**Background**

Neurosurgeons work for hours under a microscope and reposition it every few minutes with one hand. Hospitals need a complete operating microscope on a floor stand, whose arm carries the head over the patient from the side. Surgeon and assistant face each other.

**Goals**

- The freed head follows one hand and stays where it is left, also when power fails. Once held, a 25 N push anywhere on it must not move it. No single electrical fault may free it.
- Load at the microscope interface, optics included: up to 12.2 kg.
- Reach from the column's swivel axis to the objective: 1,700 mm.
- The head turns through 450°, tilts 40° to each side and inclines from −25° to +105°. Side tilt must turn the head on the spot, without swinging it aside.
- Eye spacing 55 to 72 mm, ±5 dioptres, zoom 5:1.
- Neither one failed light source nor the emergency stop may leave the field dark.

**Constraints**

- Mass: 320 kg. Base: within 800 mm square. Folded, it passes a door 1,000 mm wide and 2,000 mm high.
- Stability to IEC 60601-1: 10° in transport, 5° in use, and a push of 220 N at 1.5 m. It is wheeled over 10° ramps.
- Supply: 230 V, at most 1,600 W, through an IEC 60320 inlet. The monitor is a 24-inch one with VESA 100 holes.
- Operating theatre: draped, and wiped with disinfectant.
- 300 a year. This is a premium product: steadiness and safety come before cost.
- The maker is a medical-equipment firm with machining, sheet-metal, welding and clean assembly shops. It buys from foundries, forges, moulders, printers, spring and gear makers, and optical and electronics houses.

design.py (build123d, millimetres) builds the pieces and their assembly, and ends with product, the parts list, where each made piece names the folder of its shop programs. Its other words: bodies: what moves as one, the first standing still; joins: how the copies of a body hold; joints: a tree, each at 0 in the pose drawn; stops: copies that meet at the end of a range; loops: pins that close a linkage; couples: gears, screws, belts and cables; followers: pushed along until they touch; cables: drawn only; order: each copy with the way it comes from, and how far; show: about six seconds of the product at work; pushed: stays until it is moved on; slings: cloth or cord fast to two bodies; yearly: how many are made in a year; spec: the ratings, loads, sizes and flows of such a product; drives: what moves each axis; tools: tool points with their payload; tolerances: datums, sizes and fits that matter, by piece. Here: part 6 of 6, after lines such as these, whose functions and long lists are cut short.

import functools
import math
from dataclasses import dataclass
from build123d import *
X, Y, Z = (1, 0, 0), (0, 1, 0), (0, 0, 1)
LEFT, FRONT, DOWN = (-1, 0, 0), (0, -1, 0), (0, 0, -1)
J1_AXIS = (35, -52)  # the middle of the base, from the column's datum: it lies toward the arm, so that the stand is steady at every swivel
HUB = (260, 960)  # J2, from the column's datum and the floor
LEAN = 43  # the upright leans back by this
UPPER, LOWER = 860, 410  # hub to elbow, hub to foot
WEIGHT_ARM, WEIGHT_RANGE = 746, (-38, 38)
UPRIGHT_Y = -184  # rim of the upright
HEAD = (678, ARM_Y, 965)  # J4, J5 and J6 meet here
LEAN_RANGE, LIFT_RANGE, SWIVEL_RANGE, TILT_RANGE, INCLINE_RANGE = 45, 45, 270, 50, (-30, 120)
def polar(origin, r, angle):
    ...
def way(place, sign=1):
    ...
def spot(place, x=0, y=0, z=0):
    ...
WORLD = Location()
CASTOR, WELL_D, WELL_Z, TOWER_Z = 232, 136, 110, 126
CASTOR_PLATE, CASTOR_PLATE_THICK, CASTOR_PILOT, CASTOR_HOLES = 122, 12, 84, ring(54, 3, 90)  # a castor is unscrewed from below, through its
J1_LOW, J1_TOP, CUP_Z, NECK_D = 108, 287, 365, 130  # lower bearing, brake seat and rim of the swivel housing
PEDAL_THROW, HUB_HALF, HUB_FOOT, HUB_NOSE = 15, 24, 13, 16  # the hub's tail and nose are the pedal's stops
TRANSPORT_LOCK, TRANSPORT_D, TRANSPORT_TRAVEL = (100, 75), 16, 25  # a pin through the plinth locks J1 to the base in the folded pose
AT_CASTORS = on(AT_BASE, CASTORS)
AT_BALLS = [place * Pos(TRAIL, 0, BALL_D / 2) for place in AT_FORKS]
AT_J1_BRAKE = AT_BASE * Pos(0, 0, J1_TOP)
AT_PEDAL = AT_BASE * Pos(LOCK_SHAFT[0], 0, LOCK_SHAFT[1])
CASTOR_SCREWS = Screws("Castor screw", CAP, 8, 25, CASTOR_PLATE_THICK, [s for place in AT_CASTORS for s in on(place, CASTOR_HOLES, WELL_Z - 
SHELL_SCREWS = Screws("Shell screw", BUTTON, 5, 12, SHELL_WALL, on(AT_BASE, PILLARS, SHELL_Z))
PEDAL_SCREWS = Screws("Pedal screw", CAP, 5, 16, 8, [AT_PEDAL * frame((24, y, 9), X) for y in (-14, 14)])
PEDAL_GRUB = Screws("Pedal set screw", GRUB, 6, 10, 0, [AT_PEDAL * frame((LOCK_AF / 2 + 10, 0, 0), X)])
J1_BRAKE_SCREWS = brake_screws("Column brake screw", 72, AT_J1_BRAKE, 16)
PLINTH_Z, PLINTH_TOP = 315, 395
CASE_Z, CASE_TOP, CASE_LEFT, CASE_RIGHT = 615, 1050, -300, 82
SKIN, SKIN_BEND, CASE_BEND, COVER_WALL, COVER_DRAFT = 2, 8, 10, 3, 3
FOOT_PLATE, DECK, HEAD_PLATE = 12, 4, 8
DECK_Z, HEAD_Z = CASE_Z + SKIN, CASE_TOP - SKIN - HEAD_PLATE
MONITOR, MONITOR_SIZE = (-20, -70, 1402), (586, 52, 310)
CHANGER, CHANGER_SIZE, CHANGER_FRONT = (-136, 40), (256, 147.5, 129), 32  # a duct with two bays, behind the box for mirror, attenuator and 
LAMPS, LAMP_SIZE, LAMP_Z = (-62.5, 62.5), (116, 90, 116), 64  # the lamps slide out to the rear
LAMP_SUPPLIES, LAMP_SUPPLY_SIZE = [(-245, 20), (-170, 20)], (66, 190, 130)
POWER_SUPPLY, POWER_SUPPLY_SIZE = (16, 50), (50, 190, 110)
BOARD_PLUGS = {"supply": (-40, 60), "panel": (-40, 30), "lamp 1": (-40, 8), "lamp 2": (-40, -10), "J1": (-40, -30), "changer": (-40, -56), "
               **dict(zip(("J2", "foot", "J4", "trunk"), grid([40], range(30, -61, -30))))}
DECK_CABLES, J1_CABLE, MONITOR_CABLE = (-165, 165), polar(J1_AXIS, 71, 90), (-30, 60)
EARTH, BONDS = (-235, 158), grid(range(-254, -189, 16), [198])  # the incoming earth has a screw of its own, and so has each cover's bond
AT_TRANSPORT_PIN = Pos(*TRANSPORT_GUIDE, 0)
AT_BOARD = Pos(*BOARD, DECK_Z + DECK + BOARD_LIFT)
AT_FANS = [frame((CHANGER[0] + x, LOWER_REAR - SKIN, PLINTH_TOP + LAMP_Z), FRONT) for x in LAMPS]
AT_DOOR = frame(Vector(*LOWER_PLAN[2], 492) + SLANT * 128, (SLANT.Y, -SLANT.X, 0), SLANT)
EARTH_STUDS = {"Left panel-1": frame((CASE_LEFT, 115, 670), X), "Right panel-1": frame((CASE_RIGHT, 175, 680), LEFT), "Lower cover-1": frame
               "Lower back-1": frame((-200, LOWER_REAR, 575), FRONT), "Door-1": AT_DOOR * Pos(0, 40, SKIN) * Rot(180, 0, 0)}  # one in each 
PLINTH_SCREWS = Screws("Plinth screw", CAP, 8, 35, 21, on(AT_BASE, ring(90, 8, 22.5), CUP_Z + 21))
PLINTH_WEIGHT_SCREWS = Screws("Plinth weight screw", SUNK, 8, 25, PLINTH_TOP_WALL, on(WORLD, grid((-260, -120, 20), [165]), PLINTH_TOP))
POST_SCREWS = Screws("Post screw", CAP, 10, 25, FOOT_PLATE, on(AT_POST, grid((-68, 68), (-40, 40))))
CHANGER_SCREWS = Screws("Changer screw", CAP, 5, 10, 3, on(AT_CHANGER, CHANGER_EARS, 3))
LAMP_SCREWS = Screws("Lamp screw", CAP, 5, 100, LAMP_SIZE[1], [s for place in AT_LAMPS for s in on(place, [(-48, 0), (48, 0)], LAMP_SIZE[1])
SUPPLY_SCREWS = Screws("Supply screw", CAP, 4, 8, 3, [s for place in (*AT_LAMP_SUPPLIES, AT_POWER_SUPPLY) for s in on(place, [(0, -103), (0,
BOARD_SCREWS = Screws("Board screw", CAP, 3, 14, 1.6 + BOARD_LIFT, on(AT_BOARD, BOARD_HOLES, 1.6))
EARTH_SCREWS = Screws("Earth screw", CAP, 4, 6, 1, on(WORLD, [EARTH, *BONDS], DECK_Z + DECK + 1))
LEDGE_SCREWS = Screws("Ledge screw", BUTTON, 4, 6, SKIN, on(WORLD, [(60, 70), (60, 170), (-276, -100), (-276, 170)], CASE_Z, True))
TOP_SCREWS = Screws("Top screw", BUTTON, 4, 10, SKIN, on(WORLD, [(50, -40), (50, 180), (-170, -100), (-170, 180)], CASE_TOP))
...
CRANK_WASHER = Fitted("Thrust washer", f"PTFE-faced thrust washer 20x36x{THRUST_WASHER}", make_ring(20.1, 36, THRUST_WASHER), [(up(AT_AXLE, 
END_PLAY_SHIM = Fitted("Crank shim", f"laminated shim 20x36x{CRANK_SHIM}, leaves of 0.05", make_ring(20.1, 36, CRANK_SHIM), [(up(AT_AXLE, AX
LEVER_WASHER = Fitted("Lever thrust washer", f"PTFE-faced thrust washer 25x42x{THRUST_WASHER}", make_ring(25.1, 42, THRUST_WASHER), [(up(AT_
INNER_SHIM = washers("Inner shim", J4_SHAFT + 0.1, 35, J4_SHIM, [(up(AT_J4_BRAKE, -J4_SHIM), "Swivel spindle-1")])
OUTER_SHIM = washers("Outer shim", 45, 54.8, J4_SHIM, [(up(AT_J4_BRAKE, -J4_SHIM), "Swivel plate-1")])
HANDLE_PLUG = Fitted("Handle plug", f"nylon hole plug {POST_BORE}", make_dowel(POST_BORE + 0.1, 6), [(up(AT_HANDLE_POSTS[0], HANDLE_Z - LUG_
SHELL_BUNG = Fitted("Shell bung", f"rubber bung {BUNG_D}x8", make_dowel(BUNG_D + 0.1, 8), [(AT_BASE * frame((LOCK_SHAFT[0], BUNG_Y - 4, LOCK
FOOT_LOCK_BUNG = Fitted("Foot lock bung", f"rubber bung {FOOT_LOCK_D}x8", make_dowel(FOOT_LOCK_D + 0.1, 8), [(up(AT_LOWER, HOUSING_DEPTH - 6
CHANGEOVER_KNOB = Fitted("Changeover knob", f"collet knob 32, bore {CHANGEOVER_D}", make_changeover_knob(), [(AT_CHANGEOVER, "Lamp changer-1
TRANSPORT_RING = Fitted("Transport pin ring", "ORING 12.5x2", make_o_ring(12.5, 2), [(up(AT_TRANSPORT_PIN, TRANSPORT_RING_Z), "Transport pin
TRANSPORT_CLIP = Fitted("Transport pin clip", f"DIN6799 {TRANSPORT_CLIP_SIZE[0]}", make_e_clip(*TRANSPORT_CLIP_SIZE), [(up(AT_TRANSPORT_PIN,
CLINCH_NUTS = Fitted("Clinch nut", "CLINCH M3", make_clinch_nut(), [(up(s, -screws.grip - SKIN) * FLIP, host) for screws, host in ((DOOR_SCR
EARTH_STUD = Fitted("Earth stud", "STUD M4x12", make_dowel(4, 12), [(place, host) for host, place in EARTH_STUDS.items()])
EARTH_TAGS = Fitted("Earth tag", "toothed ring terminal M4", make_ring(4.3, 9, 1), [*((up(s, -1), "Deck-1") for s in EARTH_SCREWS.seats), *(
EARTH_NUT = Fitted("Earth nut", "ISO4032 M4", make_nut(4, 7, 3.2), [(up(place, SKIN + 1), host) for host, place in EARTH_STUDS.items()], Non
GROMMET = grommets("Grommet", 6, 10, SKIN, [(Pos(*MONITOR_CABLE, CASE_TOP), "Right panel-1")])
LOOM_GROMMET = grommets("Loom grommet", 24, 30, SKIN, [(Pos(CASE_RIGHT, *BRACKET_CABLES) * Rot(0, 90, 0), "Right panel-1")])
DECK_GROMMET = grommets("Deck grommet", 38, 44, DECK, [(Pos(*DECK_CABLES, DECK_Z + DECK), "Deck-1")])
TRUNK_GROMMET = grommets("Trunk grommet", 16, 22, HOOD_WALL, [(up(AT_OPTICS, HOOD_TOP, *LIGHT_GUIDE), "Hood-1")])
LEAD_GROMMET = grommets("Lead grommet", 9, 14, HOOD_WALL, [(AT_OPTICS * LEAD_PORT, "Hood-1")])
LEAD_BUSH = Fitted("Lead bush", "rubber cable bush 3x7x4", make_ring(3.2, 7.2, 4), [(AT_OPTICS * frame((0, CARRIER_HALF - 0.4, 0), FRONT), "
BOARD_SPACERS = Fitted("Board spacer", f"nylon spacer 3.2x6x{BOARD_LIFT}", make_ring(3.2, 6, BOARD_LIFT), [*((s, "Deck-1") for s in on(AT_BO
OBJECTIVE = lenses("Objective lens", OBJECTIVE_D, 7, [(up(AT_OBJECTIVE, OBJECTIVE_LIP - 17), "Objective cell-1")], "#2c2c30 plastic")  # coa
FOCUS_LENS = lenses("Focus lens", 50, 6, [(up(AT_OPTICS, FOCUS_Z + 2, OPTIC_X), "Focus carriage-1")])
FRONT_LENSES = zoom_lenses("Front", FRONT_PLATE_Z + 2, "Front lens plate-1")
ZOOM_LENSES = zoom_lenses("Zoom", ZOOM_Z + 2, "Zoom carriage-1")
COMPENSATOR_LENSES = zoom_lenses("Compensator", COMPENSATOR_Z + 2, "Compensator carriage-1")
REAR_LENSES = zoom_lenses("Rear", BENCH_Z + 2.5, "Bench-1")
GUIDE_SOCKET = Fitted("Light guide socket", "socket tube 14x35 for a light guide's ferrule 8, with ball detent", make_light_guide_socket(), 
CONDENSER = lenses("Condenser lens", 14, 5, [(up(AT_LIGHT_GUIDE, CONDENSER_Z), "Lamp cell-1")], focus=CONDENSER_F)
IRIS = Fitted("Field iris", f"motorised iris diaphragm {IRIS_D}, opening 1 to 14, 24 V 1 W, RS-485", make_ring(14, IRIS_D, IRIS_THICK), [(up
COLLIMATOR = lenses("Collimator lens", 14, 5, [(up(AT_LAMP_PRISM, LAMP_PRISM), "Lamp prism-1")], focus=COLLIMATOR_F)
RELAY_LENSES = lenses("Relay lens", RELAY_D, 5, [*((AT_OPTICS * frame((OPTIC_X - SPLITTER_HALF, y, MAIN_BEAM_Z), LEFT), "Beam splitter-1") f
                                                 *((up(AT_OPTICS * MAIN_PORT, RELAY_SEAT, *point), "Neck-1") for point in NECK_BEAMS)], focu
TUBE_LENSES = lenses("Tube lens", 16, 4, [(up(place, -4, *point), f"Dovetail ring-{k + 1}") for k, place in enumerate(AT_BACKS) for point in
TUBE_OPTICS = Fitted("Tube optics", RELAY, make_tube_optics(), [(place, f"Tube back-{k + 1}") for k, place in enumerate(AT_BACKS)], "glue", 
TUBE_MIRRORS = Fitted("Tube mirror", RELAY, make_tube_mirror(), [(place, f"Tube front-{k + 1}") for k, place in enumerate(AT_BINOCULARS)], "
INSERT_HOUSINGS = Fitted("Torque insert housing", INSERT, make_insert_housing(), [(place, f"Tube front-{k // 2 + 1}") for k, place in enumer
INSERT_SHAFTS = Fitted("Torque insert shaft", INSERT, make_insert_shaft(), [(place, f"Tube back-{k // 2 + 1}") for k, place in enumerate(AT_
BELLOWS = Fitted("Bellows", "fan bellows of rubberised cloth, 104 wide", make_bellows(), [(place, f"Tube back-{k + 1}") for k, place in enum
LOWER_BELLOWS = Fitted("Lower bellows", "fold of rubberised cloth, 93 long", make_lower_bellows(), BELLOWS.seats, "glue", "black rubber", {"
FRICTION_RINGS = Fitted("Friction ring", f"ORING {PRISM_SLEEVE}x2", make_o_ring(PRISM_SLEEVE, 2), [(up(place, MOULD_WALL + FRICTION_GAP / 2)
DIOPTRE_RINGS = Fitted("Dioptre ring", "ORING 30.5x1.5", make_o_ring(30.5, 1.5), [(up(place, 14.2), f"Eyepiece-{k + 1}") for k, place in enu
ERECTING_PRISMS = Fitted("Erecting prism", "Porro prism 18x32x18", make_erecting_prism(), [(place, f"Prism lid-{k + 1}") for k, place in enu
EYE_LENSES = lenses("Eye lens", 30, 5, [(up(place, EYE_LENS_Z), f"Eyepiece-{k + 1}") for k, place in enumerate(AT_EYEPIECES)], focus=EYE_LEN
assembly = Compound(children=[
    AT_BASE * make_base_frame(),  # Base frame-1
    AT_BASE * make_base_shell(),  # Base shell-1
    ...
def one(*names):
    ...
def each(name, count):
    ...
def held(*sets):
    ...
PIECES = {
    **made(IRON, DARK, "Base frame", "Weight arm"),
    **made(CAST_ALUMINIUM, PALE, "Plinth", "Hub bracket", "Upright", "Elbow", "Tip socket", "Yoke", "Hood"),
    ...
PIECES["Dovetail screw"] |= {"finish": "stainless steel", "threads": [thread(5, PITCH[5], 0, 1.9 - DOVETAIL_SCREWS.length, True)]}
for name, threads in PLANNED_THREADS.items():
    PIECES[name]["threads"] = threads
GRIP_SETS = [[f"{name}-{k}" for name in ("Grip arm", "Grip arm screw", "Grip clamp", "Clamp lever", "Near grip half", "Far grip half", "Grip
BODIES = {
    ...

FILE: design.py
    "gas rod": one("Gas spring rod"),
    "lower bar": one("Lower bar", "Lower bar shaft", "Lower bar spacer", "Yoke pin", "Yoke spacer", "Yoke pin screw"),
    "upper bar": one("Upper bar", "Upper bar shaft", "Upper bar spacer", "Balancer hub", "Balancer pin", "Shoulder screw"),
    "stay": [*one("Tilt link", "Stay"), *held(STAY_SCREWS)],
    "yoke": [*one("Yoke", "Yoke plate"), *held(YOKE_SCREWS)],
    "cradle": [*one("Cradle", "Cradle lid"), "Yoke pin-2", "Yoke spacer-2", "Yoke pin screw-2", *held(J6_BRAKE_SCREWS, CRADLE_SCREWS)],
    "slide case": [*one("Slide case", "Incline shaft", "Small motor"), *each("Short rail", 2), *GRIP_SETS[0], *held(B_RAIL_SCREWS)],
    "cross plate": ["Cross plate-1", *each("Short rail carriage", 4), *each("Long rail carriage", 4), *held(A_CARRIAGE_SCREWS, B_CARRIAGE_SCREWS)],
    "optics": [*one("Rail block", "Carrier", "Window", "Objective cell", "Bench", "Front lens plate", "Beam splitter", "Camera", "Lamp prism", "Lamp cell", "Head board", "Hood", "Port cap", "Balance button", "Neck", "Shim",
                    "Main adapter", "Fold prism", "Rear adapter", "Grip plate", "Grip stub"), *each("Long rail", 2), *each("Small motor", 5)[1:], *each("Dovetail ring", 2), *each("Tube back", 2), *GRIP_SETS[1],
               *held(A_RAIL_SCREWS, CARRIER_SCREWS, OBJECTIVE_SCREWS, BENCH_SCREWS, CAMERA_SCREWS, HOOD_SCREWS, HEAD_BOARD_SCREWS, MAIN_PORT_SCREWS, REAR_PORT_SCREWS, DOVETAIL_SCREWS, RING_SCREWS, GRIP_PLATE_SCREWS)],
    "zoom": one("Zoom carriage"),
    "focus": one("Focus carriage"),
    "compensator": one("Compensator carriage"),
    **{f"{name} screw": [f"Small lead screw-{k + 1}"] for k, name in enumerate(("slide B", "slide A", "zoom", "focus", "compensator"))},
    **{f"tube {k}": [f"Tube front-{k}", f"Prism sleeve-{2 * k - 1}", f"Prism sleeve-{2 * k}"] for k in (1, 2)},
    **{f"prism {k}": [f"{name}-{k}" for name in ("Prism housing", "Prism lid", "Eyepiece socket")] for k in (1, 2, 3, 4)},
    **{f"eyepiece {k}": [f"Eyepiece-{k}"] for k in (1, 2, 3, 4)}}
for fitted in FITTED:
    for name, (_, host) in zip(fitted.names, fitted.seats):
        next(copies for copies in BODIES.values() if host in copies).append(name)


def joined(how, host, *copies):
    return [[name, host, how] for name in copies]


JOINS = [
    *([name, host, f.join] for f in FITTED if f.join for name, (_, host) in zip(f.names, f.seats)),
    *joined("press", "Base frame-1", "Spindle-1"),
    *joined("weld", "Post-1", *one("Post foot", "Deck", "Post pad", "Handle lug", "Head plate")),
    *joined("weld", "Deck-1", *each("Deck leg", 2)),
    *joined("weld", "Rear tab-1", "Head plate-1", *each("Rear cover post", 2)),
    *joined("glue", "Front cover-1", *each("Front cover block", 2)),
    *joined("press", "Crank shaft-1", *one("Levelling lever", "Crank")),
    *joined("press", "Weight arm-1", "Rod pin-1"),
    *joined("press", "Elbow-1", "Rod pin-2"),
    *joined("press", "Weight drum-1", "Weight nut-1"),
    *joined("weld", "Weight cap-1", "Cap handle-1"),
    *joined("weld", "Rear rod-1", *each("Rod plug", 2)),
    ["Lower eye-1", "Rod plug-1", "weld"],
    ["Upper eye-1", "Rod plug-2", "weld"],
    *joined("glue", "Upper arm-1", *one("Elbow", "Tip socket")),
    *joined("weld", "Tie rod-1", *each("Tie pivot", 2)),
    *joined("press", "End link-1", *TRUNNIONS),
    *joined("press", "Lower bar-1", *one("Lower bar shaft", "Yoke pin")),
    *joined("press", "Upper bar-1", "Upper bar shaft-1"),
    *joined("press", "Cradle-1", "Yoke pin-2"),
    *joined("press", "Slide case-1", "Incline shaft-1"),
    *joined("glue", "Bench-1", *one("Beam splitter", "Lamp cell")),
    *joined("glue", "Front lens plate-1", "Lamp prism-1"),
    *joined("press", "Front lens plate-1", *LENS_GUIDES.names),
    *joined("glue", "Main adapter-1", "Fold prism-1"),
    *joined("glue", "Carrier-1", "Window-1"),
    *joined("glue", "Hood-1", "Port cap-1"),
    *joined("press", "Grip plate-1", "Grip stub-1"),
    *([f"Near grip half-{k}", f"Far grip half-{k}", "glue"] for k in (1, 2)),
    *([f"Prism sleeve-{k + 1}", f"Tube front-{k // 2 + 1}", "press"] for k in range(4)),
    *([f"{name}-{k}", f"Tube front-{k}", "glue"] for k in (1, 2) for name in ("Bellows", "Lower bellows")),
    *([f"{name}-{k}", f"Prism lid-{k}", "glue"] for k in (1, 2, 3, 4) for name in ("Prism housing", "Eyepiece socket")),
    *([f"{name}-{k}", f"Near grip half-{k}", "glue"] for k in (1, 2) for name in ("Grip clamp", "Grip switch"))]


def hinge(name, on_body, moves, place, axis=None, **more):
    return {"name": name, "type": "hinge", "on": on_body, "moves": moves, "at": spot(place), "axis": list(axis or way(place)), **more}


def slide(name, on_body, moves, place, travel):
    return {"name": name, "type": "slide", "on": on_body, "moves": moves, "at": spot(place), "axis": way(place), "range": list(travel)}


def loop(a, b, place):
    return {"between": [a, b], "at": spot(place), "axis": way(place)}


def braked(pair, k=0):
    return [part.names[k] for part in pair]


J2_RANGE = [LEAN - LEAN_RANGE, LEAN + LEAN_RANGE]
J3_RANGE = [LEAN - LIFT_RANGE, LEAN + LIFT_RANGE]
TIP_RANGE = [-a for a in PITCH_RANGE[::-1]]
RAISED = {"J2": LEAN, "J3": LEAN}  # the head is brought out of its folded pose before it is turned
SWINGS = [[round(side * PRISM_SWING - angle, 1) for side in (-1, 1)] for angle in SWUNG]
DIOPTRE_TURNS = [360 * travel / DIOPTRE_PITCH for travel in (-DIOPTRE_TRAVEL, 9)]  # from its shoulder until it is off its thread
JOINTS = [
    *(hinge(f"castor {k + 1}", "base", f"castor {k + 1}", up(place, WELL_Z - CASTOR_PLATE_THICK)) for k, place in enumerate(AT_CASTORS)),
    *(hinge(f"ball {k + 1}", f"castor {k + 1}", f"ball {k + 1}", place * Plane.XZ.location) for k, place in enumerate(AT_BALLS)),
    hinge("pedal", "base", "pedal", AT_PEDAL, Y, range=[0, PEDAL_THROW], holds_by=["Castor stem-1", "Lock shaft-1"]),
    # The stand is moved as drawn, with the transport pin down; in use the column turns all round
    hinge("J1", "base", "column", AT_J1_BRAKE, holds_by=braked(LARGE_BRAKES)),
    slide("transport pin", "column", "transport pin", AT_TRANSPORT_PIN, (-TRANSPORT_TRAVEL, 0)) | {"holds_by": ["Transport pin ring-1", "Plinth-1"]},
    # J2 and J3 run from stop to stop together, with the upper arm level; the pin in the crank's slot limits how far it rises and sinks at any lean
    hinge("J2", "column", "upright", AT_ANCHOR, Y, range=J2_RANGE, after={"tip": 0}, holds_by=braked(MAIN_BRAKE)),
    hinge("J3", "upright", "weight arm", AT_SLEEVE, FRONT, range=J3_RANGE, after={"tip": 0}, holds_by=braked(LARGE_BRAKES, 1)),
    hinge("elbow", "upright", "upper arm", AT_ELBOW),
    hinge("rear rod", "weight arm", "rear rod", AT_LOW_EYE),
    hinge("crank", "upright", "crank", AT_AXLE),
    hinge("levelling rod", "column", "levelling rod", AT_LEVEL_ROD),
    hinge("tip", "upper arm", "end link", AT_TIP, range=TIP_RANGE, after={"J2": LEAN}),
    hinge("tie rod", "crank", "tie rod", AT_TIE_PIVOTS[0]),
    hinge("J4", "end link", "swivel", AT_J4, range=[-SWIVEL_RANGE, SWIVEL_RANGE], after=RAISED, holds_by=braked(SWIVEL_BRAKE)),
    hinge("stop ring", "end link", "stop ring", AT_LOST_RING, range=[-SWIVEL_RANGE / 2, SWIVEL_RANGE / 2]),
    # Near both ends of J6 a binocular would meet the yoke at 20 to 45 degrees of tilt to the front. The head board knows both angles from the tilt sensor,
    # and shuts both brakes 10 degrees short of that; a second press of the button frees them for the way back
    hinge("J5", "swivel", "lower bar", AT_FRAME, range=[-TILT_RANGE, TILT_RANGE], after=RAISED, holds_by=braked(TILT_BRAKE)),
    hinge("upper bar", "swivel", "upper bar", AT_PIVOTS[1]),
    hinge("gas spring", "swivel", "gas tube", AT_GAS_FOOT),
    {"name": "gas stroke", "type": "slide", "on": "gas tube", "moves": "gas rod", "at": spot(AT_GAS_SPRING), "axis": way(AT_GAS_SPRING)},
    hinge("stay", "lower bar", "stay", AT_TILT_LINK),
    hinge("yoke", "lower bar", "yoke", AT_YOKE_PINS[0]),
    hinge("cradle", "yoke", "cradle", AT_YOKE_PINS[1]),
    hinge("J6", "cradle", "slide case", AT_J6_BRAKE, range=list(INCLINE_RANGE), holds_by=braked(SMALL_BRAKE)),
    slide("weight", "weight arm", "weight", AT_WEIGHT_MOTOR, WEIGHT_RANGE),
    hinge("weight screw", "weight arm", "weight screw", AT_WEIGHT_MOTOR),
    *(hinge(f"tube {k + 1}", "optics", f"tube {k + 1}", AT_TUBE_HINGES[2 * k], range=list(TUBE_RANGE), holds_by=braked((INSERT_HOUSINGS, INSERT_SHAFTS), 2 * k)) for k in (0, 1)),
    *(hinge(f"prism {k + 1}", f"tube {k // 2 + 1}", f"prism {k + 1}", place, range=SWINGS[k], holds_by=[f"Friction ring-{k + 1}", f"Prism housing-{k + 1}"]) for k, place in enumerate(AT_NECKS)),
    *({**hinge(f"eyepiece {k + 1}", f"prism {k + 1}", f"eyepiece {k + 1}", place, range=DIOPTRE_TURNS, holds_by=[f"Dioptre ring-{k + 1}", f"Eyepiece socket-{k + 1}"]),
       "type": "screw", "pitch": DIOPTRE_PITCH, "comes_out": True} for k, place in enumerate(AT_EYEPIECES))]
SMALL_AXES = [("slide B", "slide case", "cross plate", B_RANGE, "slide case", "Cross plate-1"), ("slide A", "cross plate", "optics", A_RANGE, "optics", "Cross plate-1"),
              ("zoom", "optics", "zoom", (-ZOOM_TRAVEL, ZOOM_TRAVEL), "optics", "Zoom carriage-1"), ("focus", "optics", "focus", (-FOCUS_TRAVEL, FOCUS_TRAVEL), "optics", "Focus carriage-1"),
              ("compensator", "optics", "compensator", (-COMPENSATOR_TRAVEL, COMPENSATOR_TRAVEL), "optics", "Compensator carriage-1")]
COUPLES = [{"follows": "weight screw", "drive": "weight", "ratio": -360 / WEIGHT_PITCH, "between": ["Weight screw-1", "Weight nut-1"]}]
# The trim discs balance J2, as its gauge shows; the motor then runs the weight until J3's gauge reads nothing, at the height where the arm stands
DRIVES = [{"joint": "weight", "by": one("Weight motor", "Weight screw"), "rated": 800, "peak": 1600, "speed": 7}]
for k, (name, on_body, moves, travel, motor_body, nut) in enumerate(SMALL_AXES):
    JOINTS += [slide(name, on_body, moves, AT_MOTORS[k], travel), hinge(f"{name} screw", motor_body, f"{name} screw", AT_MOTORS[k])]
    COUPLES.append({"follows": f"{name} screw", "drive": name, "ratio": (-360 if motor_body == on_body else 360) / SLIDE_PITCH, "between": [f"Small lead screw-{k + 1}", nut]})
    DRIVES.append({"joint": name, "by": [f"Small motor-{k + 1}", f"Small lead screw-{k + 1}"], "rated": 260, "peak": 400, "speed": 2.5})


def put(copies, toward=Z, travel=60):
    return {"put": [copies] if isinstance(copies, str) else list(copies), "from": way(toward) if isinstance(toward, Location) else list(toward), "travel": travel}


def rings(pair, k=0):
    return [part.names[k] for part in pair]


def pair_steps(pair, k, sleeve, along):
    """Two bearings go in from either side of their housing, with the spacer between them."""
    return [put(rings(pair, 2 * k), [-v for v in along], 40), put(sleeve, along, 75), put(rings(pair, 2 * k + 1), along, 40)]


def key_in(name, place, along, travel):
    """A key goes into its seat from the side, after it has come in along the shaft."""
    return {"put": [name], "path": [[round(6 * v, 3) for v in Plane(place).x_dir], [travel * v for v in along]]}


def group(name, *steps):
    return {"group": name, "steps": [{"put": [steps[0]] if isinstance(steps[0], str) else steps[0]}, *steps[1:]]}


def brake_steps(pair, k, key, place, along, screws, nut, sunk=0):
    return [key_in(key, place, along, 60 + sunk), put(pair[0].names[k], along, 60 + sunk), *screws.steps(), put(pair[1].names[k], along, 60 + sunk), put(nut, along, 15 + sunk)]


def earth_steps(host):
    k, place = list(EARTH_STUDS).index(host) + 1, EARTH_STUDS[host]
    return [put(f"Earth stud-{k}", way(place, -1), 15), put(f"Earth tag-{k + len(EARTH_SCREWS.seats)}", place, 15), put(f"Earth nut-{k}", place, 15)]


def guide_unit(kind, k):
    return [f"{kind} rail-{k}", f"{kind} rail carriage-{2 * k - 1}", f"{kind} rail carriage-{2 * k}"]


def grip_steps(k):
    arm, screw, clamp, lever, near, far, switch = GRIP_SETS[k]
    return [put(arm, AT_GRIP_ARMS[k], 20), put(screw, GRIP_ARM_SCREWS.seats[k], 10),
            group(f"grip {k + 1}", near, put(far, Y, 20), put(switch, AT_GRIPS[k] * GRIP_PAD, 20), put(clamp, X, 15), put(lever, AT_CLAMP_LEVERS[k], 10)), put(f"@grip {k + 1}", LEFT, 25)]


BASE_ORDER = [
    {"put": ["Base frame-1"]},
    put("Spindle-1", Z, 60),
    *(put([f"Castor {part}-{k}" for part in ("stem", "fork", "ball")], DOWN, 180) for k in (1, 2, 3, 4)),
    put(CASTOR_SCREWS.names, DOWN, WELL_Z),
    put("Pedal hub-1", Z, 60),
    put("Lock shaft-1", FRONT, 520),
    *PEDAL_GRUB.steps(),
    put("Base shell-1", Z, 280),
    *SHELL_SCREWS.steps(),
    put("Shell bung-1", Y, 15),
    put("Pedal-1", X, 60),
    *PEDAL_SCREWS.steps(),
    put(rings(J1_LOWER), Z, 230),
    put("Swivel housing-1", Z, 230),
    put(rings(J1_UPPER), Z, 70),
    *brake_steps(LARGE_BRAKES, 0, "Large key-1", AT_J1_BRAKE, Z, J1_BRAKE_SCREWS, "Large lock nut-1", CUP_Z - J1_TOP)]
COLUMN_ORDER = [
    group("plinth", "Plinth-1", put("Plinth weight-1", DOWN, 80), *PLINTH_WEIGHT_SCREWS.steps(),
          group("transport pin", "Transport pin-1", put("Transport pin ring-1", DOWN, 145)), put("@transport pin", Z, 160), put("Transport pin clip-1", LEFT, 25)),
    put("@plinth", Z, 60),
    *PLINTH_SCREWS.steps(),
    put("Lamp changer-1", Z, 20),
    *CHANGER_SCREWS.steps(),

    group("frame", "Post-1", put("Post foot-1", DOWN), put("Deck-1", Z, 430), put("Post pad-1", FRONT), put("Handle lug-1", LEFT), put("Head plate-1"), put("Rear tab-1", DOWN), put(each("Deck leg", 2), DOWN), put(each("Rear cover post", 2), Y)),
    put("@frame", Z, 200),
    *POST_SCREWS.steps(),
    put(each("Lamp module", 2), Y, 140),
    *LAMP_SCREWS.steps(),
    put("Deck grommet-1", Z, 10),
    put([*each("Lamp supply", 2), "Power supply-1"], Z, 20),
    {"put": SUPPLY_SCREWS.names[:4], "path": [[0, 0, 140], [-200, 0, 0]]},
    {"put": SUPPLY_SCREWS.names[4:], "path": [[0, 0, 140], [100, 0, 0]]},
    put(BOARD_SPACERS.names[:4], Z, 20),
    put("Control board-1", Z, 20),
    *BOARD_SCREWS.steps(),
    put(each("Earth tag", len(EARTH_SCREWS.seats)), Z, 10),
    *EARTH_SCREWS.steps(),
    group("right panel", "Right panel-1", *earth_steps("Right panel-1")),
    put("@right panel", X, 150),
    put("Grommet-1", Z, 10),
    put("Loom grommet-1", X, 10),
    *LEDGE_SCREWS.steps(slice(2)),
    *TOP_SCREWS.steps(slice(2)),
    put("Short handle post-1"),
    *HANDLE_SCREW.steps(),
    group("bracket", "Hub bracket-1", put(rings(J2_BEARINGS, 1), Y, 100), put(one("Bearing spacer", "Main spacer"), FRONT), put(rings(J2_BEARINGS), FRONT),
          group("anchor", "Anchor ring-1", put(["Anchor pin-1", *LEAN_BUFFERS.names], FRONT, 15)), put("@anchor", FRONT), *ANCHOR_SCREWS.steps()),
    put("@bracket", FRONT, 160),
    *BRACKET_SCREWS.steps(),
    group("front cover", "Front cover-1", put(each("Front cover block", 2), Y)),
    put("@front cover", FRONT),
    *FRONT_COVER_SCREWS.steps(),
    put("Rear cover-1", Y, 100),
    *REAR_COVER_SCREWS.steps(),
    put("Hook-1", Y, 100),
    *HOOK_SCREW.steps(),
    group("left panel", "Left panel-1", put(CLINCH_NUTS.names[2:], X, 10), *earth_steps("Left panel-1"),
          put("Control panel-1", X, 30), *PANEL_SCREWS.steps(), put(one("Stop button", "Mains inlet"), LEFT), put("Stop button nut-1", X, 50), *INLET_SCREWS.steps()),
    put("@left panel", LEFT, 250),
    *LEDGE_SCREWS.steps(slice(2, 4)),
    *TOP_SCREWS.steps(slice(2, 4)),
    group("lower cover", "Lower cover-1", put(CLINCH_NUTS.names[:2], way(AT_DOOR, -1), 10), *earth_steps("Lower cover-1"),
          group("door", "Door-1", *earth_steps("Door-1")), put("@door", AT_DOOR, 20), *DOOR_SCREWS.steps()),
    put("@lower cover", FRONT, 380),
    *LOWER_COVER_SCREWS.steps(),
    group("lower back", "Lower back-1", *earth_steps("Lower back-1"), put(each("Fan", 2), FRONT), *FAN_SCREWS.steps()),
    put("@lower back", Y),
    *LOWER_BACK_SCREWS.steps(),
    put("Changeover knob-1", Y, 20),
    put("Long handle post-1", Z, 120),
    *LONG_POST_SCREW.steps(),
    put("Handle plug-1", Z, 10),
    put("Handle bar-1", LEFT, 340),
    *BAR_SCREW.steps(),
    put("Monitor stand-1"),
    *STAND_SCREWS.steps(),
    put(one("Monitor", "Screen"), Y),
    *VESA_SCREWS.steps()]
ARM_ORDER = [
    group("weight arm", "Weight arm-1", put("Rod pin-1", Y, 30), put(GUIDE_BUSHES.names, LEFT), {"put": one("Weight motor", "Weight screw"), "path": [[175, 0, 0], [0, 80, 0]]}, *WEIGHT_MOTOR_SCREWS.steps(),
          put(FOOT_LOCK_SCREW.names, FRONT, 110), put("Foot lock bung-1", FRONT, 15),
          put("Foot shaft-1", Y), *FOOT_SHAFT_SCREWS.steps(), put("Torque gauge-2", Y, 110), put("Weight arm plate-1", Y, 100), *LOWER_SCREWS.steps()),
    group("upright", "Upright-1", put("Short pin-1", FRONT, 15), put("Lean stop pin-1", Y, 30), put("Main shaft-1", FRONT, 250), *MAIN_SHAFT_SCREWS.steps(), put("Torque gauge-1", Y, 210),
          group("axle", "Elbow axle-1", put(rings(LEVER_BEARING), Y, 15), put(rings(CRANK_BEARING), FRONT, 15)), put("@axle", Y, 200), *AXLE_SCREWS.steps(),
          group("crank shaft", "Crank shaft-1", put("Levelling lever-1", Y, 20), put("Lever pin-1", Y, 20), put("Lever thrust washer-1", FRONT, 165)), put("@crank shaft", Y, 200),
          group("levelling rod", "Levelling rod-1", *(put(rings(LEVELLING_BEARINGS, k), Y, 15) for k in (0, 1))), put("@levelling rod", Y, 160),
          group("sleeve", "Foot sleeve-1", put(rings(FOOT_BEARINGS), FRONT, 20), put("Foot spacer-1", Y, 40), put(rings(FOOT_BEARINGS, 1), Y, 20)), put("@sleeve", Y, 120),
          put("@weight arm", FRONT, 120), *brake_steps(LARGE_BRAKES, 1, "Large key-3", AT_J3_HUB, Y, J3_BRAKE_SCREWS, "Large lock nut-3"),
          group("foot cover", "Foot cover-1", *(put(name, FRONT, 10) for name in each("Foot weight", FOOT_WEIGHTS)), *FOOT_WEIGHT_SCREWS.steps(), put(FOOT_WEIGHT_NUTS.names, FRONT, 10)),
          put("@foot cover", Y, 60), put(one("Upright plate", "Top cover"), Y, 150), *UPRIGHT_SCREWS.steps(),
          group("upper arm", "Elbow-1", put("Rod pin-2", Y, 30), put("Lift buffer-1", Y, 70), put("Lift stop pin-1", FRONT, 70), put(rings(ELBOW_BEARINGS), Y, 15), put("Elbow spacer-1", FRONT, 65), put(rings(ELBOW_BEARINGS, 1), FRONT, 15), put("Elbow plate-1", Y), *ELBOW_SCREWS.steps(),
                put("Upper arm-1", AT_ELBOW * ELBOW_MOUTH, 50), put("Tip socket-1", way(AT_TIP * TIP_MOUTH, -1), 50), put(TUBE_PINS.names, Y, 15), put(rings(PIN_BEARINGS, 4), FRONT, 10), put(rings(PIN_BEARINGS, 5), Y, 10)),
          put("@upper arm", FRONT, 110), put("Elbow shim-1", FRONT, 40), put("Large lock nut-4", FRONT, 40), put("Thrust washer-1", FRONT, 25), put("Crank shim-1", FRONT, 25),
          group("rear rod", "Rear rod-1", put("Rod plug-1", way(AT_PLUGS[0], -1), 30), put("Rod plug-2", way(AT_PLUGS[1], -1), 30), put("Lower eye-1", way(AT_PLUGS[0], -1), 20), put("Upper eye-1", way(AT_PLUGS[1], -1), 20),
                *(step for k in (0, 1) for step in pair_steps(PIN_BEARINGS, k, f"Eye spacer-{k + 1}", Y))),
          put("@rear rod", Y), put(EYE_WASHERS.names, Y, 30), *EYE_SCREWS.steps()),
    put("@upright", FRONT, 150),
    put("Anchor pin washer-1", FRONT, 100),
    put(ANCHOR_PIN_SCREW.names, FRONT, 110),
    put("Hub cap-1", FRONT),
    *HUB_CAP_SCREWS.steps(),
    *brake_steps(MAIN_BRAKE, 0, "Large key-2", AT_J2_HUB, Y, J2_BRAKE_SCREWS, "Large lock nut-2"),
    put("Bracket plate-1", Y, 20),
    *BRACKET_PLATE_SCREWS.steps()]
SUSPENSION_ORDER = [
    group("suspension", "Swivel frame-1", put("Tilt stop pin-1", LEFT, 20), *pair_steps(BAR_BEARINGS, 0, "Lower bar spacer-1", X), *pair_steps(BAR_BEARINGS, 1, "Upper bar spacer-1", X),
          group("spindle", "Swivel spindle-1", put("Swivel stop pin-1", Z, 15)), put("@spindle", Z, 30), *J4_SPINDLE_SCREWS.steps(), put("Stop ring-1", Z, 80),
          group("swivel plate", "Swivel plate-1", put("Swivel stop pin-2", DOWN, 15), put(rings(J4_BEARING), Z, 40)), put("@swivel plate", Z, 80), put(one("Inner shim", "Outer shim"), Z, 40),
          *brake_steps(SWIVEL_BRAKE, 0, "Swivel key-1", AT_J4_BRAKE, Z, J4_BRAKE_SCREWS, "Swivel lock nut-1"),
          group("end link", "End link-1", put(rings(TIE_BEARINGS, 1), FRONT, 15)), put("@end link", Z, 50), *SWIVEL_PLATE_SCREWS.steps(),
          group("lower bar", "Lower bar-1", put("Lower bar shaft-1", X, 30), put(["Yoke pin-1", "Stay pin-1"], LEFT, 30)), put("@lower bar", LEFT, 70),
          group("gas spring", one("Gas spring tube", "Gas spring rod"), put("Balancer pin-1", X, 15), put("Balancer clip-1", FRONT, 10)), put("@gas spring", X, 30), put("Gas spring screw-1", X, 25),
          *brake_steps(TILT_BRAKE, 0, "Tilt key-1", AT_J5_BRAKE, X, J5_BRAKE_SCREWS, "Small lock nut-2"),
          group("upper bar", "Upper bar-1", put("Upper bar shaft-1", X, 30)), put("@upper bar", LEFT, 55),
          key_in("Small key-2", AT_BALANCER, X, 60), put("Balancer hub-1", X, 70), put("Small lock nut-3", X, 15), put("Balancer washer-1", X, 15), put("Balancer nut-1", X, 15),
          put("Swivel cover-1", X, 70), *FRAME_COVER_SCREWS.steps(),
          group("stay", "Tilt link-1", put(LINK_BUSHES.names[:2], LEFT, 15), put("Stay-1", LEFT, 15), put("Link bush-3", LEFT, 15), *STAY_SCREWS.steps()), put("@stay", LEFT, 20), put("Shoulder screw-1", LEFT, 30),
          group("yoke", "Yoke-1", *(step for k in (0, 1) for step in pair_steps(YOKE_BEARINGS, k, f"Yoke spacer-{k + 1}", LEFT)), put("Yoke plate-1", X, 15), *YOKE_SCREWS.steps()),
          put("@yoke", LEFT, 40), put("Yoke shim-1", LEFT, 40), put("Yoke washer-1", LEFT, 40), *YOKE_PIN_SCREWS.steps(slice(1))),
    *(put(f"Damper {part}-{k + 1}", place, 10) for k, place in enumerate(AT_DAMPERS) for part in ("spring", "ring")),
    put("@suspension", DOWN, 90),
    put("Trunnion-1", FRONT, 50),
    group("rear trunnion", "Rear trunnion-1", put("Tip shim-1", FRONT, 12)),
    put("@rear trunnion", Y, 50),
    group("tie rod", "Tie rod-1", *(put(f"Tie pivot-{k + 1}", [round(-v, 4) for v in Plane(place).x_dir], 20) for k, place in enumerate(AT_TIE_PIVOTS)),
          group("crank", "Crank-1", put(rings(TIE_BEARINGS), FRONT, 15)), put("@crank", Y, 15), put("Tie rod shim-1", Y, 12), put("Tie rod washer-1", Y, 12), *TIE_SCREWS.steps(slice(1))),
    put("@tie rod", FRONT, 20),
    put("Crank cap-1", FRONT, 15),
    put("Tie rod shim-2", Y, 12),
    put("Tie rod washer-2", Y, 12),
    *TIE_SCREWS.steps(slice(1, 2))]
HEAD_ORDER = [
    group("head", "Slide case-1", put("Incline shaft-1", Y, 90), put("Incline gauge-1", FRONT, 60), put(SLIDE_PINS.names, Y, 20),
          group("cross plate", "Cross plate-1", *(put(guide_unit("Short", k), FRONT, 20) for k in (1, 2)), *B_CARRIAGE_SCREWS.steps(), *(put(guide_unit("Long", k), Y, 20) for k in (1, 2)), *A_CARRIAGE_SCREWS.steps()),
          put("@cross plate", Y, 30), *B_RAIL_SCREWS.steps(), put(one("Small motor", "Small lead screw"), Z, 135),
          put("Rail block-1", Y, 20), *A_RAIL_SCREWS.steps(), put(["Small motor-2", "Small lead screw-2"], LEFT, 145),
          put("Carrier-1", Y, 20), *CARRIER_SCREWS.steps(),
          group("objective", "Objective cell-1", put("Objective lens-1", Z, 25)), put("@objective", DOWN, 10), *OBJECTIVE_SCREWS.steps(),
          put("Window-1", AT_OPTICS * WINDOW, 15),
          group("bench", "Bench-1", put([*LENS_GUIDES.names, *SHORT_GUIDES.names, "Light guide socket-1"], Z, 105), put(REAR_LENSES.names, Z, 10), put("Camera-1", Z, 10), *CAMERA_SCREWS.steps(),
                group("lamp cell", "Lamp cell-1", put("Condenser lens-1", Z, 12), put("Field iris-1", DOWN, 10)), put("@lamp cell", DOWN, 10),
                group("compensator", "Compensator carriage-1", put(COMPENSATOR_LENSES.names, Z, 10)), put("@compensator", DOWN, 85), put("Lens stop-3", DOWN, 20), put("Lens stop-1", DOWN, 85),
                group("zoom", "Zoom carriage-1", put(ZOOM_LENSES.names, Z, 10)), put("@zoom", DOWN, 70), group("front lenses", "Front lens plate-1", put(FRONT_LENSES.names, Z, 10), put("Lamp prism-1", DOWN, 10), put("Collimator lens-1", Z, 10)),
                put("@front lenses", DOWN, 50),
                group("focus", "Focus carriage-1", put("Focus lens-1", Z, 10)), put("@focus", DOWN, 40), put("Lens stop-2", DOWN, 25), *(put([f"Small motor-{k}", f"Small lead screw-{k}"], Z, 95) for k in (3, 4, 5)),
                put("Beam splitter-1", Z, 10), put(RELAY_LENSES.names[:2], LEFT, 10), put(BOARD_SPACERS.names[4:], Z, 10), put("Head board-1", Z, 10), *HEAD_BOARD_SCREWS.steps()),
          put("@bench", Z, 100), *BENCH_SCREWS.steps(),
          group("hood", "Hood-1", put("Neck-1", MAIN_PORT, 10), put(RELAY_LENSES.names[2:], MAIN_PORT, 10), group("main adapter", "Main adapter-1", put("Fold prism-1", way(MAIN_PORT, -1), 25)), put("@main adapter", MAIN_PORT, 10), *MAIN_PORT_SCREWS.steps(),
                put("Shim-1", REAR_PORT, 10), put("Rear adapter-1", REAR_PORT, 10), *REAR_PORT_SCREWS.steps(), put("Port cap-1", SIDE_PORT, 10), put("Trunk grommet-1", Z, 10), put("Lead grommet-1", LEAD_PORT, 10), put("Lead bush-1", Y, 10)),
          put("@hood", Z, 70), *HOOD_SCREWS.steps(),
          group("grip plate", "Grip plate-1", put(one("Grip stub", "Balance button"), Y, 25)), put("@grip plate", Y, 20), *GRIP_PLATE_SCREWS.steps(),
          group("cradle", "Cradle-1", put("Incline stop pin-1", Y, 15), put(["Yoke pin-2", "Stay pin-2"], LEFT, 30), put(rings(J6_BEARING), FRONT, 40)), put("@cradle", FRONT, 60),
          *brake_steps(SMALL_BRAKE, 0, "Small key-1", AT_J6_BRAKE, FRONT, J6_BRAKE_SCREWS, "Small lock nut-1"), put("Cradle lid-1", FRONT, 20), *CRADLE_SCREWS.steps()),
    put("@head", X, 70),
    put("Yoke shim-2", LEFT, 20),
    put("Yoke washer-2", LEFT, 20),
    *YOKE_PIN_SCREWS.steps(slice(1, 2)),
    *grip_steps(0),
    *grip_steps(1)]
for k, back in enumerate(AT_BACKS, 1):
    pair = (2 * k - 1, 2 * k)
    outward, inward = way(AT_NECKS[2 * k - 1]), way(AT_NECKS[2 * k - 1], -1)
    HEAD_ORDER += [
        group(f"binocular {k}", f"Tube back-{k}", put(f"Clocking pin-{k}", way(back, -1), 12), put(f"Dovetail ring-{k}", way(back, -1), 10), *RING_SCREWS.steps(slice(2 * k - 2, 2 * k)),
              put([f"Tube lens-{n}" for n in pair], way(back, -1), 12), put([f"Tube optics-{k}", f"Tube mirror-{k}"], back, 25), put([f"Bellows-{k}", f"Lower bellows-{k}"], back, 45),
              group(f"tube {k}", f"Tube front-{k}", put([f"Prism stop pin-{n}" for n in pair], outward, 8),
                    *(put([f"{name}-{n}" for n in pair], outward, 35) for name in ("Prism housing", "Friction ring", "Prism sleeve"))),
              put(f"@tube {k}", outward, 30), *(put([f"Torque insert housing-{n}", f"Torque insert shaft-{n}"], AT_TUBE_HINGES[n - 1], 15) for n in pair),
              *(step for n in pair for step in (
                  group(f"lid {n}", f"Prism lid-{n}", put(f"Erecting prism-{n}", inward, 10), put(f"Eyepiece socket-{n}", outward, 8)), put(f"@lid {n}", outward, 25),
                  group(f"eyepiece {n}", f"Eyepiece-{n}", put(f"Dioptre ring-{n}", inward, 18), put(f"Eye lens-{n}", outward, 12)), put(f"@eyepiece {n}", outward, 22)))),
        put(f"@binocular {k}", back, 12), *DOVETAIL_SCREWS.steps(slice(2 * k - 2, 2 * k))]
WEIGHT_ORDER = [
    group("weight", "Weight drum-1", put(["Weight nut-1", *WEIGHT_GUIDES.names], X, 260), *(put(name, FRONT, 105) for name in each("Ballast plate", BALLASTS)), put("Weight disc-1", FRONT), *DISC_SCREWS.steps(), put(one("Trim stud", "Trim pin"), FRONT, 20),
          *(put(name, FRONT, 100) for name in each("Trim disc", TRIMS)), put("Trim nut-1", FRONT, 85),
          group("weight cap", "Weight cap-1", put("Cap handle-1", DOWN)), put("@weight cap", FRONT, 70), *WEIGHT_CAP_SCREWS.steps()),
    put("@weight", LEFT, 180),
    put("Weight stop pin-1", Y, 20)]


def leg(body, place, *points):
    return [(body, Vector(spot(place, *p))) for p in points]


def cable(d, *legs, finish="black rubber", bend=None):
    """A cable through corners, each rounded to the radius bend, or to four diameters; two corners share a run that is too short for both."""
    corners = [corner for part in legs for corner in part]
    runs = [b[1] - a[1] for a, b in zip(corners, corners[1:])]
    wants = [0, *(max((bend or 4 * d) * math.tan(math.radians(came.get_angle(goes) / 2)), 2 * d) for came, goes in zip(runs, runs[1:])), 0]
    shares = [min(1, (run.length - 1) / (a + b or 1)) for run, a, b in zip(runs, wants, wants[1:])]
    through = [(*corners[0], runs[0])]
    for k, ((body, at), came, goes) in enumerate(zip(corners[1:], runs, runs[1:])):
        side = wants[k + 1] * min(shares[k:k + 2])
        through += [(body, at - came.normalized() * side, came), (body, at + goes.normalized() * side, goes)]
    through.append((*corners[-1], runs[-1]))
    return {"d": d, "finish": finish, "through": [[body, [round(v, 2) for v in at], [round(v, 4) for v in run.normalized()]] for body, at, run in through]}


def in_column(*points):
    return leg("column", WORLD, *points)


def from_board(plug, *points):
    return [*leg("column", AT_BOARD, (*BOARD_PLUGS[plug], 1.6), (*BOARD_PLUGS[plug], 70)), *in_column(*points)]


def from_head_board(plug, *points):
    """The leads stay under the surgeon's beams."""
    return [*leg("optics", AT_HEAD_BOARD, (*HEAD_PLUGS[plug], 1.6), (*HEAD_PLUGS[plug], 28)), *leg("optics", AT_OPTICS, *points)]

def earth_wire(host, bond, *points):
    """From a cover's stud to its own screw on the deck."""
    x, y = BONDS[bond]
    return cable(3, leg("column", EARTH_STUDS[host], (0, 0, 12), (0, 0, 40)), in_column(*points, (x, y - 24, 655), (x, y - 24, TOP_OF_DECK + 3), (x, y - 4, TOP_OF_DECK + 3)), finish=EARTH_WIRE)


def through_deck(dx, dy, *heights):
    return [(DECK_CABLES[0] + dx, DECK_CABLES[1] + dy, z) for z in heights]


def to_hub(side, spread=0):
    """Into the bracket, through the main shaft, and back into the upright under the hub cap; spread widens that turn."""
    start, end = -1.6 * side * spread, side * (CABLE_R + spread)
    return [*in_column((0, *BRACKET_CABLES), (120, *BRACKET_CABLES), (165, -20, HUB[1])),
            *leg("upright", AT_HUB_CAP, (start, 0, UPRIGHT_Y - UPRIGHT_DEPTH + 20), (start, 0, 42 + 1.6 * spread), (end, 0, 42 + 1.6 * spread), (end, 0, CABLE_Z - UPRIGHT_DEPTH))]


def to_head(spread=0):
    """From the column through the hub and the arm to the swivel, through its frame, along between the tilt bars, and down the yoke."""
    return [*to_hub(1, spread), *TO_TIP, *leg("swivel", AT_FRAME, (0, GUIDE_SLOT[0] + 4, HEAD[0] - FRAME_X), (0, GUIDE_SLOT[0] + 4, -46)),
            *leg("yoke", AT_YOKE, (-55, 38, -13), (58, 36, 15), (58, -200, 15), (-70, -200, 15)), *leg("optics", AT_OPTICS, (*LIGHT_GUIDE, 190))]


def through_grip(body, k):
    return [*leg(body, AT_GRIP_ARMS[k], (0, 0, GRIP_ARM)), *leg(body, AT_GRIPS[k], (-64, 0, 0), (-66, 12, 0))]


TUBE_CENTRE = polar(TUBE_START, TUBE_R, TUBE_ANGLES[0] - 90)
CABLE_Z, GUIDE_BEND = 38, 50  # the cables' height in the upright, and the light guide's bends where it moves
THROUGH_ARM = [*leg("upper arm", AT_TUBE, *((*polar(TUBE_CENTRE, TUBE_R, 90 + a), 0) for a in (14, 8, 2, -4, -11))), *leg("upper arm", AT_TIP * TIP_MOUTH, (0, 0, -45)), *leg("end link", AT_J4, (0, 0, 104))]
TO_TIP = [*leg("upright", AT_UPRIGHT, (UPPER - ELBOW_CABLE_R, 0, CABLE_Z), (UPPER - ELBOW_CABLE_R, 0, UPRIGHT_DEPTH + 43)), *leg("upper arm", AT_ELBOW, (61, 20, ELBOW_MID + 2), (44, 76, ELBOW_MID)), *THROUGH_ARM]
OUT_OF_HOOD = [(-10, -42, 23), (-10, -42, 66), (-10, -CARRIER_HALF - 16, 66)]
LEAD_Z = CASE_FLOOR - 7.5
EARTH_WIRE = "#9ab52a plastic"
TOP_OF_DECK, CHANGER_TOP = DECK_Z + DECK, PLINTH_TOP + CHANGER_SIZE[2]
TO_EARTH = through_deck(-10, 8, 585, 660)
# Mains, 100 to 240 V, 16 A: inlet with switch, fuses and filter, to the two lamp supplies (400 W each) and the 24 V supply; earth to a screw of its own on the frame. Each metal cover has its own bond and screw.
# 24 V, 16 A: supply, stop button, control board. The button opens this feed, so that all brakes shut and all motors stop. The monitor has a fused outlet ahead of it, and feeds the camera.
# 5 V, 0.3 A: a regulator on each board, for its controller, the encoders and the gauges.
# Light: the changer's contact lights the supply of the lamp that its mirror faces, and each supply runs its own fan; neither needs the 24 V or the controller, so that the stop button leaves the light on.
#   The board only dims a lamp, rests it while it holds that supply's input, and turns the mirror to the reserve if it fails. The knob on the column's back does that by hand.
# Brakes J1 (1.7 A), J2 (2.1 A), J3 (1.7 A), J4 (0.75 A), J5 (1 A) and J6 (0.75 A) open only through two switches: the controller's in the coil's feed, and in its return one that a second contact of the grip's button
#   works by a wire of its own. The controllers read the coils back. One button frees all axes, the other the stand's alone.
# Control board: also a bridge for the weight motor (1.7 A, 3.5 A peak) and its encoder input, inputs for the two torque gauges, and fused outlets for touch panel, changer and head.
# Head board, fed by the trunk with 24 V, 2 A and a serial pair: five bridges (0.25 A, 0.5 A peak) with encoder inputs for the slides, variator, compensator and focus, which find their zero on
#   their end stops; inputs for both grips and the balance button; a tilt sensor; plugs on the serial pair for the field iris and J6's gauge.
# Balance button: with J6's brake shut, slide A runs until the gauge reads nothing; the head is inclined by hand, and a second press does the same with slide B.
# Video: a coaxial lead from the camera to the monitor.
# Light guide: it flexes on a radius of 50, and lies still on 35 or more. With trunk and video lead it lies loose in a greased PTFE liner from the elbow to the swivel spindle, so that J4's twist spreads over 1.25 m.
#   Its ferrules, 8 across, pass every bore on its way beside the looms, which get their plug housings after they are drawn in.
CABLES = [
    *(cable(6, in_column((CASE_LEFT + 34, 165, z), (x, 165, z), (x, 115, z))) for x, z in ((-230, 690), (-185, 702))),
    cable(6, in_column((CASE_LEFT + 34, 172, 678), (-150, 172, 678), (-150, 172, 770), (POWER_SUPPLY[0], 110, 770), (POWER_SUPPLY[0], 110, TOP_OF_DECK + POWER_SUPPLY_SIZE[2]))),
    cable(3, in_column((CASE_LEFT + 34, EARTH[1], 670), (*EARTH, 670), (*EARTH, TOP_OF_DECK + 5)), finish=EARTH_WIRE),
    earth_wire("Left panel-1", 0, (CASE_LEFT + 42, 140, 655)),
    earth_wire("Right panel-1", 1, (20, 208, 680), (-200, 208, 670)),
    earth_wire("Lower cover-1", 2, (-215, 150, 585), *TO_EARTH),
    earth_wire("Lower back-1", 3, *TO_EARTH),
    earth_wire("Door-1", 4, (10, 60, 585), *TO_EARTH),
    *(cable(6, in_column((x, 115, 650), (x, 145, 650), *through_deck(16 * k - 8, 0, 650, 580), (CHANGER[0] + lamp, 100, 580), (CHANGER[0] + lamp, 100, CHANGER_TOP))) for k, (x, lamp) in enumerate(zip((-225, -160), LAMPS))),
    *(cable(3, from_board(f"lamp {k + 1}", (-112, 80 - 20 * k, 775), (x, 80 - 20 * k, 775), (x, 80 - 20 * k, TOP_OF_DECK + LAMP_SUPPLY_SIZE[2]))) for k, (x, _) in enumerate(LAMP_SUPPLIES)),
    cable(4, from_board("changer", (-122, 150, 720), *through_deck(8, -8, 720, 565), (-160, 56, 565), (-160, 56, CHANGER_TOP))),
    cable(5, in_column((POWER_SUPPLY[0], 80, TOP_OF_DECK + POWER_SUPPLY_SIZE[2]), (POWER_SUPPLY[0], 80, 800), (-200, 180, 855), (CASE_LEFT + 44, 180, 855))),
    cable(5, from_board("supply", (-200, 175, 865), (CASE_LEFT + 44, 175, 865))),
    cable(4, from_board("panel", (-230, 60, 840), (CASE_LEFT + SKIN + 18, 60, 840))),
    *(cable(3, in_column((x + 12, 115, 670), (x + 12, 140, 670), *through_deck(10 * k - 5, -10, 670, 560)), leg("column", place, (0, 101, 12), (0, 60, 12))) for k, ((x, _), place) in enumerate(zip(LAMP_SUPPLIES, AT_FANS))),
    *(cable(3, in_column((x + 22, 115, 660), (x + 22, 138, 660), *through_deck(10 * k - 5, -4, 660, 570), (-178 - 10 * k, 56, 570), (-178 - 10 * k, 56, CHANGER_TOP))) for k, (x, _) in enumerate(LAMP_SUPPLIES)),
    cable(4, from_board("J1", (DECK_CABLES[0], DECK_CABLES[1] - 12, 699), (DECK_CABLES[0], DECK_CABLES[1] - 12, 575), (20, 60, 575), (20, 60, 460), (*J1_CABLE, 425), (*J1_CABLE, 310), (*polar(J1_AXIS, 62, 90), 300))),
    cable(4, in_column((POWER_SUPPLY[0], 130, TOP_OF_DECK + POWER_SUPPLY_SIZE[2]), (POWER_SUPPLY[0], 130, 830), (*MONITOR_CABLE, 990), (*MONITOR_CABLE, 1130), (-30, -40, 1190), (-30, -40, MONITOR[2] - MONITOR_SIZE[2] / 2))),
    cable(4, from_board("J2", (20, 30, 900), (20, *BRACKET_CABLES), (130, *BRACKET_CABLES), (160, -70, 935), (183, -70, 940))),
    cable(6, from_board("foot", (-10, 60, 890)), to_hub(-1), leg("upright", AT_UPRIGHT, (-280, 0, CABLE_Z), (-325, 0, 5), (-LOWER, 0, 5)), leg("weight arm", AT_LOWER, (0, 0, 72), (-150, 0, 72), (-200, 0, 46), (BEAM_END + BULKHEAD + 122, 0, 42))),
    cable(3, leg("upright", AT_UPRIGHT, (-260, 0, CABLE_Z), (-300, 0, 54), (-LOWER + 62.5, 0, 54))),
    cable(3, from_board("gauges", (-10, 55, 890)), to_hub(-1), leg("upright", AT_UPRIGHT, (-26.5, 0, 50))),
    cable(3, from_board("gauges", (-10, 55, 890)), to_hub(-1), leg("upright", AT_UPRIGHT, (-280, 0, CABLE_Z), (-325, 0, 5), (-LOWER, 0, 5)), leg("weight arm", AT_LOWER, (0, 0, 62), (-75, 0, 62), (-75, 0, 19), (-26.5, 0, 19))),
    cable(3, from_board("J4", (-10, 50, 890)), to_hub(1), TO_TIP, leg("end link", AT_J4_BRAKE, (0, 0, 48), (36, 0, 36), (36, 0, 16), (31.5, 0, 10))),
    cable(4, from_board("trunk", (-10, 40, 890)), to_head(), from_head_board("trunk", (*LIGHT_GUIDE, 50))[::-1], bend=GUIDE_BEND),
    cable(5, in_column((CHANGER[0], CHANGER[1] + CHANGER_FRONT / 2, CHANGER_TOP + 10), (CHANGER[0], CHANGER[1] + CHANGER_FRONT / 2, 586), *through_deck(0, 10, 586, 790), (-10, 90, 890)),
          to_head(5), leg("optics", AT_OPTICS, (*LIGHT_GUIDE, FIBRE_Z)), bend=GUIDE_BEND),
    cable(14, leg("upper arm", AT_TUBE, (*polar(TUBE_START, -10, TUBE_ANGLES[0]), 0)), THROUGH_ARM, leg("end link", AT_J4, (0, 0, 50)), finish="white plastic", bend=GUIDE_BEND),
    cable(2, in_column((-40, -40, MONITOR[2] - MONITOR_SIZE[2] / 2), (-40, -40, 1190), (*MONITOR_CABLE, 1130), (*MONITOR_CABLE, 990), (-10, 40, 910)),
          to_head(), leg("optics", AT_OPTICS, (*LIGHT_GUIDE, 40), (CAMERA[0], CAMERA[1] + 3, 40), (CAMERA[0], CAMERA[1] + 3, HOOD_FOOT + 36)), bend=GUIDE_BEND),
    cable(3, from_head_board("iris", (*BUTTON_LEAD, 23), (*BUTTON_LEAD, IRIS_Z - 2), (LIGHT_GUIDE[0] - IRIS_D / 2, BUTTON_LEAD[1] - 1, IRIS_Z - 2))),
    cable(2, leg("swivel", AT_PIVOTS[1], (0, 30, HEAD[0] - FRAME_X), (14, -40, HEAD[0] - FRAME_X), (20, 35 - BAR_GAP, FRAME_THICK + 12))),
    *(cable(2, from_head_board(plug, (x, y, 28), (x, y, HOOD_FOOT + MOTOR_LENGTH - NOSE_LENGTH))) for plug, (x, y) in zip(("zoom", "focus", "compensator"), [*LENS_MOTORS, COMPENSATOR_MOTOR])),
    cable(3, from_head_board("far grip", (0, 40, 23), (0, 48, 0)), through_grip("optics", 1)),
    cable(3, from_head_board("button", (*BUTTON_LEAD, 23), (*BUTTON_LEAD, -60), (-5, 51, -102), (80, 50, -102), (100, 32, -106), (100, CARRIER_HALF - 12, -106))),
    cable(3, from_head_board("near grip", *OUT_OF_HOOD), leg("slide case", AT_CRADLE, (-5, 90, LEAD_Z), (-5, 30, LEAD_Z), (0, 0, LEAD_Z)), through_grip("slide case", 0)),
    cable(1.5, from_head_board("gauge", *OUT_OF_HOOD), leg("slide case", AT_CRADLE, (-1, 90, LEAD_Z), (*GAUGE_LEAD, LEAD_Z), (*GAUGE_LEAD, -1), (0, 17, -1))),
    cable(2, from_head_board("slide B", *OUT_OF_HOOD), leg("slide case", AT_CRADLE, (B_SCREW[0], 110, B_SCREW[1]), (B_SCREW[0], B_MOTOR_Y + MOTOR_LENGTH, B_SCREW[1]))),
    cable(2, from_head_board("slide A", *OUT_OF_HOOD), leg("optics", AT_CRADLE, (-52, 50, A_SCREW_Z), (-52, SLIDE_Y, A_SCREW_Z), (A_MOTOR_X - MOTOR_LENGTH, SLIDE_Y, A_SCREW_Z))),
    cable(2, from_head_board("J6", *OUT_OF_HOOD), leg("cradle", AT_CRADLE, (-10, 110, -30), (-8, 110, 24), (-8, 30.5, 24)))]

product = {
    "name": "Overhead neurosurgical microscope on a floor stand",
    "yearly": 300,
    "pieces": PIECES,
    "bodies": BODIES,
    "joins": JOINS,
    "joints": JOINTS,
    "stops": [*({"joint": "J2", "at": end, "between": ["Lean stop pin-1", pad]} for end, pad in zip(J2_RANGE, LEAN_BUFFERS.names)),
              *({"joint": "J3", "at": end, "between": ["Weight arm plate-1", "Short pin-1"]} for end in J3_RANGE),
              *({"joint": "tip", "at": end, "between": ["Crank-1", "Lift stop pin-1"]} for end in TIP_RANGE),
              *({"joint": "J4", "at": side * SWIVEL_RANGE, "between": ["Stop ring-1", "Swivel stop pin-2"]} for side in (-1, 1)),
              *({"joint": "J5", "at": side * TILT_RANGE, "between": ["Upper bar-1", "Tilt stop pin-1"]} for side in (-1, 1)),
              *({"joint": "J6", "at": end, "between": ["Slide case-1", "Incline stop pin-1"]} for end in INCLINE_RANGE),
              *({"joint": "weight", "at": end, "between": ["Weight arm plate-1", "Weight stop pin-1"]} for end in WEIGHT_RANGE),
              *({"joint": "slide B", "at": end, "between": ["Cross plate-1", pin]} for end, pin in zip(B_RANGE, SLIDE_PINS.names)),
              *({"joint": f"tube {k}", "at": end, "between": [f"Tube front-{k}", f"Tube back-{k}"]} for k in (1, 2) for end in TUBE_RANGE),
              *({"joint": f"prism {k + 1}", "at": end, "between": [f"Prism housing-{k + 1}", f"Prism stop pin-{k + 1}"]} for k, swing in enumerate(SWINGS) for end in swing),
              {"joint": "transport pin", "at": -TRANSPORT_TRAVEL, "between": ["Transport pin-1", "Plinth-1"]},
              {"joint": "transport pin", "at": 0, "between": ["Transport pin clip-1", "Plinth-1"]},
              *({"joint": "pedal", "at": end, "between": ["Pedal hub-1", "Base frame-1"]} for end in (0, PEDAL_THROW))],
    "loops": [loop("rear rod", "upper arm", AT_TOP_EYE), loop("levelling rod", "crank", up(AT_LEVEL_ROD, 0, UPPER)), loop("tie rod", "end link", AT_TIE_PIVOTS[1]),
              loop("gas rod", "upper bar", AT_BALANCER_PIN), loop("stay", "upper bar", up(AT_TILT_LINK, 0, 0, BAR_GAP)), loop("stay", "cradle", up(AT_STAY, 0, 0, -DROP))],
    "couples": COUPLES,
    "slings": [[f"{name}-{k}", "optics", f"tube {k}"] for k in (1, 2) for name in ("Bellows", "Lower bellows")],
    "followers": [{"joint": "stop ring", "between": ["Stop ring-1", "Swivel stop pin-1"], "pushed": True}],
    "drives": DRIVES,
    "tools": [{"on": "Objective cell-1", "at": spot(AT_OBJECTIVE, z=-17), "payload_kg": 12.2}],  # the rated load includes the optics' own weight, and hangs on the rail block
    "cables": CABLES,
    "tolerances": {"together": [["Upper arm", "Elbow"], ["Upper arm", "Tip socket"]]},
    "order": [*BASE_ORDER, *COLUMN_ORDER, *ARM_ORDER, *SUSPENSION_ORDER, *HEAD_ORDER, *WEIGHT_ORDER],
    "show": [{"move": {"J2": 55, "J3": 50, **BALANCED}, "seconds": 1.8},
             {"move": {"J1": -35, "J4": 60, "weight": 25}, "seconds": 1.4},
             {"move": {"J5": 25, "J6": 45}, "seconds": 1.4},
             {"move": {"J5": -20, "J6": 10, "zoom": 8, "compensator": 1, "focus": -5, "tube 1": 15}, "seconds": 1.4}],
    "spec": {"grams": 320000, "volts": 230, "watts": 1600}}
